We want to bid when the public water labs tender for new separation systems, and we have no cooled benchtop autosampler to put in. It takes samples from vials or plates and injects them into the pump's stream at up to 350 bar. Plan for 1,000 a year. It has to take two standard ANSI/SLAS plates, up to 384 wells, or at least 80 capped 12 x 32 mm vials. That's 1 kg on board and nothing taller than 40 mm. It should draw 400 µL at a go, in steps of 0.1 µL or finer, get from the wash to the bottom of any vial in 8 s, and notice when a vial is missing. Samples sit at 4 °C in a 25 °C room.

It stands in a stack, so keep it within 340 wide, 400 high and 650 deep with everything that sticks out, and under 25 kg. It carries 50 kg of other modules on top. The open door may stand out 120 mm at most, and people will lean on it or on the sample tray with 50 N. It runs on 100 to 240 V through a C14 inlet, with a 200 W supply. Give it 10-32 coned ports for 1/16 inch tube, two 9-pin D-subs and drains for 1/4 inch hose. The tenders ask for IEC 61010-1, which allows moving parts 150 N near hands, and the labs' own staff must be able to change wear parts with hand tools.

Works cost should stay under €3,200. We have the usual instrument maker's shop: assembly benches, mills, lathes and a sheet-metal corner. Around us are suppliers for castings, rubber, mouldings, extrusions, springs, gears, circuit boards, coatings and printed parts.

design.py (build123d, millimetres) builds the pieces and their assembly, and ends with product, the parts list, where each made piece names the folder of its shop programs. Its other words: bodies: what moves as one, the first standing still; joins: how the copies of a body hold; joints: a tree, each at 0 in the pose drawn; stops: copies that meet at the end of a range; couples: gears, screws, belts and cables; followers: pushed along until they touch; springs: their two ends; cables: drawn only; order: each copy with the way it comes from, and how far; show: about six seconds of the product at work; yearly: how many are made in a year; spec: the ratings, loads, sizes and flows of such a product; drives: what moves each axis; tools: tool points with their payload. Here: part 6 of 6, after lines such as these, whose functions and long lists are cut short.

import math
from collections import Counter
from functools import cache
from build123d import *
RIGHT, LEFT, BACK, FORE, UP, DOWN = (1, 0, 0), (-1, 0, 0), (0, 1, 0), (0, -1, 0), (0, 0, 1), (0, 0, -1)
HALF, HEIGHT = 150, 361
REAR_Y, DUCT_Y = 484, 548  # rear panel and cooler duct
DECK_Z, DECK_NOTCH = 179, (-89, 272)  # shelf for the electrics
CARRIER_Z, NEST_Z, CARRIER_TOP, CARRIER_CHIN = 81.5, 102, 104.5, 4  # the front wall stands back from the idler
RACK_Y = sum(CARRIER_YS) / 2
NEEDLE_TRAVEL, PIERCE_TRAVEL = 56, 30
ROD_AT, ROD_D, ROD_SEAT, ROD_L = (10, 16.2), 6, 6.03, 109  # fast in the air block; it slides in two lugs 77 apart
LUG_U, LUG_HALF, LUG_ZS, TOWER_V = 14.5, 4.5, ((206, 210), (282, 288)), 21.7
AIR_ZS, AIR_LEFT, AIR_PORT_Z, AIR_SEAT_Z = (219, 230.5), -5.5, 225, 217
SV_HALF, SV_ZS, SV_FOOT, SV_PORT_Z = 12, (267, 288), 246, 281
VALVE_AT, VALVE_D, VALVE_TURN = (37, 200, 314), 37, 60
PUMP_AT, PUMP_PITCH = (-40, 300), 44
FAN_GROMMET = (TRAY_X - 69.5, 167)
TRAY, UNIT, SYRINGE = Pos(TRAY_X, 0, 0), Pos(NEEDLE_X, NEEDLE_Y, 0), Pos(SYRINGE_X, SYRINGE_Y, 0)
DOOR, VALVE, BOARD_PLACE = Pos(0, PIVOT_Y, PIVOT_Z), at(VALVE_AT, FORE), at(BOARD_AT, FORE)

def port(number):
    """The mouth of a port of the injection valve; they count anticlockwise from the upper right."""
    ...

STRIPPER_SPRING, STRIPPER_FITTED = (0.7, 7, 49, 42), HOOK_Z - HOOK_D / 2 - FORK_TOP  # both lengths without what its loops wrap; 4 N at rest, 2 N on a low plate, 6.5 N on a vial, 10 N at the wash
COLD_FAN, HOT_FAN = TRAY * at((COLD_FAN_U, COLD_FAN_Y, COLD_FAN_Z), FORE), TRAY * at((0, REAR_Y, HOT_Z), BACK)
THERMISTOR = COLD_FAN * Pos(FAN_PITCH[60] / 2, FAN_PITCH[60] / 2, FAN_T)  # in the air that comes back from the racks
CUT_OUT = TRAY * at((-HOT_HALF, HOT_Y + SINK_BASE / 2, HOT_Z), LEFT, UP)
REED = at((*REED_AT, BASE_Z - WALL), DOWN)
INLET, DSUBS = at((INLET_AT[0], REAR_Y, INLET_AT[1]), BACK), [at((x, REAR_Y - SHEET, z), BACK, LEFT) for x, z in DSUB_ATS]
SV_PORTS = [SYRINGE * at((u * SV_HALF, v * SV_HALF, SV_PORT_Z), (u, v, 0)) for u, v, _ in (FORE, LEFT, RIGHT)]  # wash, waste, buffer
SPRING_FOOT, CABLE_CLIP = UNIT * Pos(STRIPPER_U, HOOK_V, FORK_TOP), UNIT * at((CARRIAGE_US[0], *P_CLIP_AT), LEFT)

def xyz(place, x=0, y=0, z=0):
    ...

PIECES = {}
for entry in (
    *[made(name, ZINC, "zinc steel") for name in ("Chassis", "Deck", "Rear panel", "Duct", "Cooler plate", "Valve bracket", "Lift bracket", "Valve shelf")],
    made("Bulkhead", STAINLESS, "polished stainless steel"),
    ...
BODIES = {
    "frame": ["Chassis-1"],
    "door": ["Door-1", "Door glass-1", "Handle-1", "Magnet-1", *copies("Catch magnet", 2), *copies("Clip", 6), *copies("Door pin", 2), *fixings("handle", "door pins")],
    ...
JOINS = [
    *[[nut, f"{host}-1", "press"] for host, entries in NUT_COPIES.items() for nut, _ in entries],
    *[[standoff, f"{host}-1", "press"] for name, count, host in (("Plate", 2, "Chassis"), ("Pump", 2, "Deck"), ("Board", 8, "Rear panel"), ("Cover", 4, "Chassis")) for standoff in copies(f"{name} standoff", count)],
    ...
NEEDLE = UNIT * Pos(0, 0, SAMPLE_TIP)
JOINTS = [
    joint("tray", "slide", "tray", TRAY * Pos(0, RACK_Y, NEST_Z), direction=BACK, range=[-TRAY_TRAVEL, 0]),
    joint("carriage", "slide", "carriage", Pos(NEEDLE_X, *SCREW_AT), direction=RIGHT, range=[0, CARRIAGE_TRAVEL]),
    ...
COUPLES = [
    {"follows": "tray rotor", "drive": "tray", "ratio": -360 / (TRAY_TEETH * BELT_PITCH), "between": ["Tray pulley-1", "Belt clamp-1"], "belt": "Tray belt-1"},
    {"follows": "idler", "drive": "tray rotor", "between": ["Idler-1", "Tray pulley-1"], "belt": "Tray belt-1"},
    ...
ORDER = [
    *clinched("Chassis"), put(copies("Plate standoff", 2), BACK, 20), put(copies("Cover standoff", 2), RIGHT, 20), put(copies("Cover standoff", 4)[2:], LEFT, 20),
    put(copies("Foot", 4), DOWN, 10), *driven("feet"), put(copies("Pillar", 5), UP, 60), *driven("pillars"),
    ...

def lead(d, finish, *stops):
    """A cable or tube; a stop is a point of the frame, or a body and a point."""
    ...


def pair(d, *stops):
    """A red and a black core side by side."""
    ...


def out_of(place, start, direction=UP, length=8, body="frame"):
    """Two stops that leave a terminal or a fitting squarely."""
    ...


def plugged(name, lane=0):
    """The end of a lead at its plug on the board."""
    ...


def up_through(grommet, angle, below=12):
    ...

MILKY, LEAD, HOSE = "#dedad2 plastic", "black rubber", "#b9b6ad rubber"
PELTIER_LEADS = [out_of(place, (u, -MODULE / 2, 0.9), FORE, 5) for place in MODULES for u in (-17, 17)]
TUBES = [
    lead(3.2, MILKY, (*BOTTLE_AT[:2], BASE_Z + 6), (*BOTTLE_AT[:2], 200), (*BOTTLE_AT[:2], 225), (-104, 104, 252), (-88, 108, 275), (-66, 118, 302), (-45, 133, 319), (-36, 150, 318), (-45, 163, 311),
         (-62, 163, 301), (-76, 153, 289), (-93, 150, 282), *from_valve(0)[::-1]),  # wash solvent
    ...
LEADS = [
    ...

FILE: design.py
    *pair(1, *out_of(HOT_FAN, (-60, -45, 10), LEFT, 5), (-35, 496, 161), (FAN_GROMMET[0], REAR_Y + 4, FAN_GROMMET[1]), (FAN_GROMMET[0], REAR_Y - 6, FAN_GROMMET[1]), (-62, 460, 168), (-100, 400, 160), (-119, 338, 156),
         *up_through(0, 150), (-108, 342, 222), (-68, 395, 238), *plugged("hot fan")),
    *pair(1, *out_of(COLD_FAN, (15, 30, 19), BACK, 3), (73, 351, 148), (62, 338, 150), *up_through(1, 120, 20), (45, 342, 222), (-35, 395, 232), *plugged("cold fan")),
    *pair(1, *out_of(Pos(*PUMP_AT, DECK_Z + 6), (0, 38, 24), BACK, 3), (-39, 352, 219), (-36, 390, 236), *plugged("compressor")),
    lead(2, LEAD, *out_of(REED, (-11.5, 0, 3), LEFT, 5), (-112, 26, 88), (-118, 70, 70), (-112, 170, 50), (-72, 195, 36), (-64, 215, 34), (-66, 245, 38), (-74, 285, 45), (-108, 312, 110), *up_through(0, 245), (-100, 330, 232), (-30, 385, 244), *plugged("door")),
    *pair(0.8, *out_of(THERMISTOR, (13, 0, 1.5), RIGHT, 4), (106, 342, 137), (70, 329, 145), *up_through(1, 240, 24), (40, 335, 228), (0, 392, 246), *plugged("thermistor")),
    lead(1.8, "red plastic", *out_of(CUT_OUT, (-6, 0, 5), UP, 4), (-70, 430, 104), (-98, 395, 125), (-113, 335, 150), *up_through(0, 350), (-102, 345, 228), (-72, 400, 254), *plugged("cooler")),
    lead(1.8, "red plastic", *out_of(CUT_OUT, (6, 0, 5), UP, 4), (-61, 430, 124), (-57, 424.8, 141), (-40, 424.8, 152), (-12, 424.8, 152), *PELTIER_LEADS[0][::-1]),
    lead(1.8, "red plastic", *PELTIER_LEADS[1], (35, 424.9, 149), *PELTIER_LEADS[2][::-1]),
    lead(1.8, LEAD, *PELTIER_LEADS[3], (62, 424.8, 158), (-40, 424.8, 160), (-76, 424.8, 160), (-100, 398, 150), (-114, 338, 154), *up_through(0, 45), (-104, 348, 230), (-75, 400, 257), *plugged("cooler")),
    lead(3, "grey plastic", *out_of(DSUBS[0], (0, 0, -9), DOWN), (-100, 440, 292), (0, 425, 295), (95, 415, 280), *plugged("serial")),
    lead(3, "grey plastic", *out_of(DSUBS[1], (0, 0, -9), DOWN), (-100, 436, 314), (0, 418, 288), (92, 412, 264), *plugged("remote")),
]

product = {
    "name": "Cooled benchtop autosampler",
    "yearly": 1000,
    "pieces": PIECES,
    "bodies": BODIES,
    "joins": JOINS,
    "joints": JOINTS,
    "couples": COUPLES,
    "stops": [{"joint": "valve", "at": end, "between": ["Stop pin-1", "Valve body-1"]} for end in (0, VALVE_TURN)],
    "followers": [
        {"joint": "piercer", "between": ["Air block-1", "Carriage-1"], "toward": -1},
        {"joint": "stripper", "between": ["Stripper-1", "Wash station-1", "Rack-1", "Rack-2"], "toward": -1},
    ],
    "springs": [
        {"copy": "Pierce spring-1", "from": ["piercer", xyz(UNIT, *ROD_AT, AIR_SEAT_Z)], "to": ["slider", xyz(UNIT, *ROD_AT, LUG_ZS[1][0])]},
        {"copy": "Stripper spring-1", "from": ["piercer", xyz(SPRING_FOOT)], "to": ["stripper", xyz(SPRING_FOOT, z=STRIPPER_FITTED)]},
    ],
    "drives": [
        {"joint": "tray", "by": ["Motor-1", "Motor shaft-1"], "rated": 25, "peak": 40, "speed": 120},
        {"joint": "carriage", "by": ["Motor-3", "Motor shaft-3"], "rated": 50, "peak": 80, "speed": 80},
        {"joint": "needle", "by": ["Motor-2", "Motor shaft-2"], "rated": 60, "peak": 100, "speed": 40},
        {"joint": "syringe", "by": ["Lift motor-1", "Lift screw-1"], "rated": 100, "peak": 200, "speed": 20},  # with the door shut
        {"joint": "syringe valve", "by": ["Small motor-1", "Small motor shaft-1"], "rated": 0.06, "peak": 0.1, "speed": 360},
        {"joint": "valve", "by": ["Motor-4", "Motor shaft-4"], "rated": 0.8, "peak": 1.3, "speed": 700},
        {"joint": "cold fan", "by": ["Cold fan-1", "Cold fan rotor-1"], "rated": 0.002, "peak": 0.004, "speed": 27000},
        {"joint": "hot fan", "by": ["Hot fan-1", "Hot fan rotor-1"], "rated": 0.01, "peak": 0.02, "speed": 13000},
    ],
    "tools": [{"on": "Sample needle-1", "at": xyz(NEEDLE), "payload_kg": 0.01}, {"on": "Carrier-1", "at": xyz(TRAY, 0, RACK_Y, NEST_Z), "payload_kg": 1}],
    "cables": TUBES + LEADS,
    "order": ORDER,
    "show": [
        {"move": {"tray": -77, "carriage": 120.5, "syringe valve": 90}, "seconds": 1.5},
        {"move": {"needle": -NEEDLE_TRAVEL, "valve": VALVE_TURN}, "seconds": 1},
        {"move": {"syringe": -40}, "seconds": 1},
        {"move": {"needle": 0, "valve": 0}, "seconds": 1},
        {"move": {"tray": 0, "carriage": 0, "syringe valve": 0}, "seconds": 1.5},
    ],
    "spec": {
        "grams": 21000,
        "size": [2 * HALF, None, None],
        "volts": 230,
        "watts": 200,
        "flows": [
            {"of": "water", "bar": 350, "in": xyz(VALVE * port(1), 0, 0, -8), "out": xyz(VALVE * port(2), 0, 0, -8), "open": {"valve": 0}, "shut": {"valve": VALVE_TURN}, "bore": 0.3},
            {"of": "water", "bar": 3, "in": xyz(VALVE * port(4), 0, 0, -8), "out": xyz(VALVE * port(5), 0, 0, -8), "open": {"valve": VALVE_TURN}, "shut": {"valve": 0}, "bore": 0.3},
            {"of": "water", "bar": 3, "in": xyz(SV_PORTS[0], 0, 0, -7), "out": xyz(SYRINGE, 0, 0, SV_ZS[0] + 7.5), "open": {"syringe valve": 0}, "shut": {"syringe valve": 90}, "bore": 0.8},
            {"of": "water", "bar": 3, "in": xyz(SV_PORTS[2], 0, 0, -7), "out": xyz(SYRINGE, 0, 0, SV_ZS[0] + 7.5), "open": {"syringe valve": 90}, "shut": {"syringe valve": 0}, "bore": 0.8},
        ],
    },
}
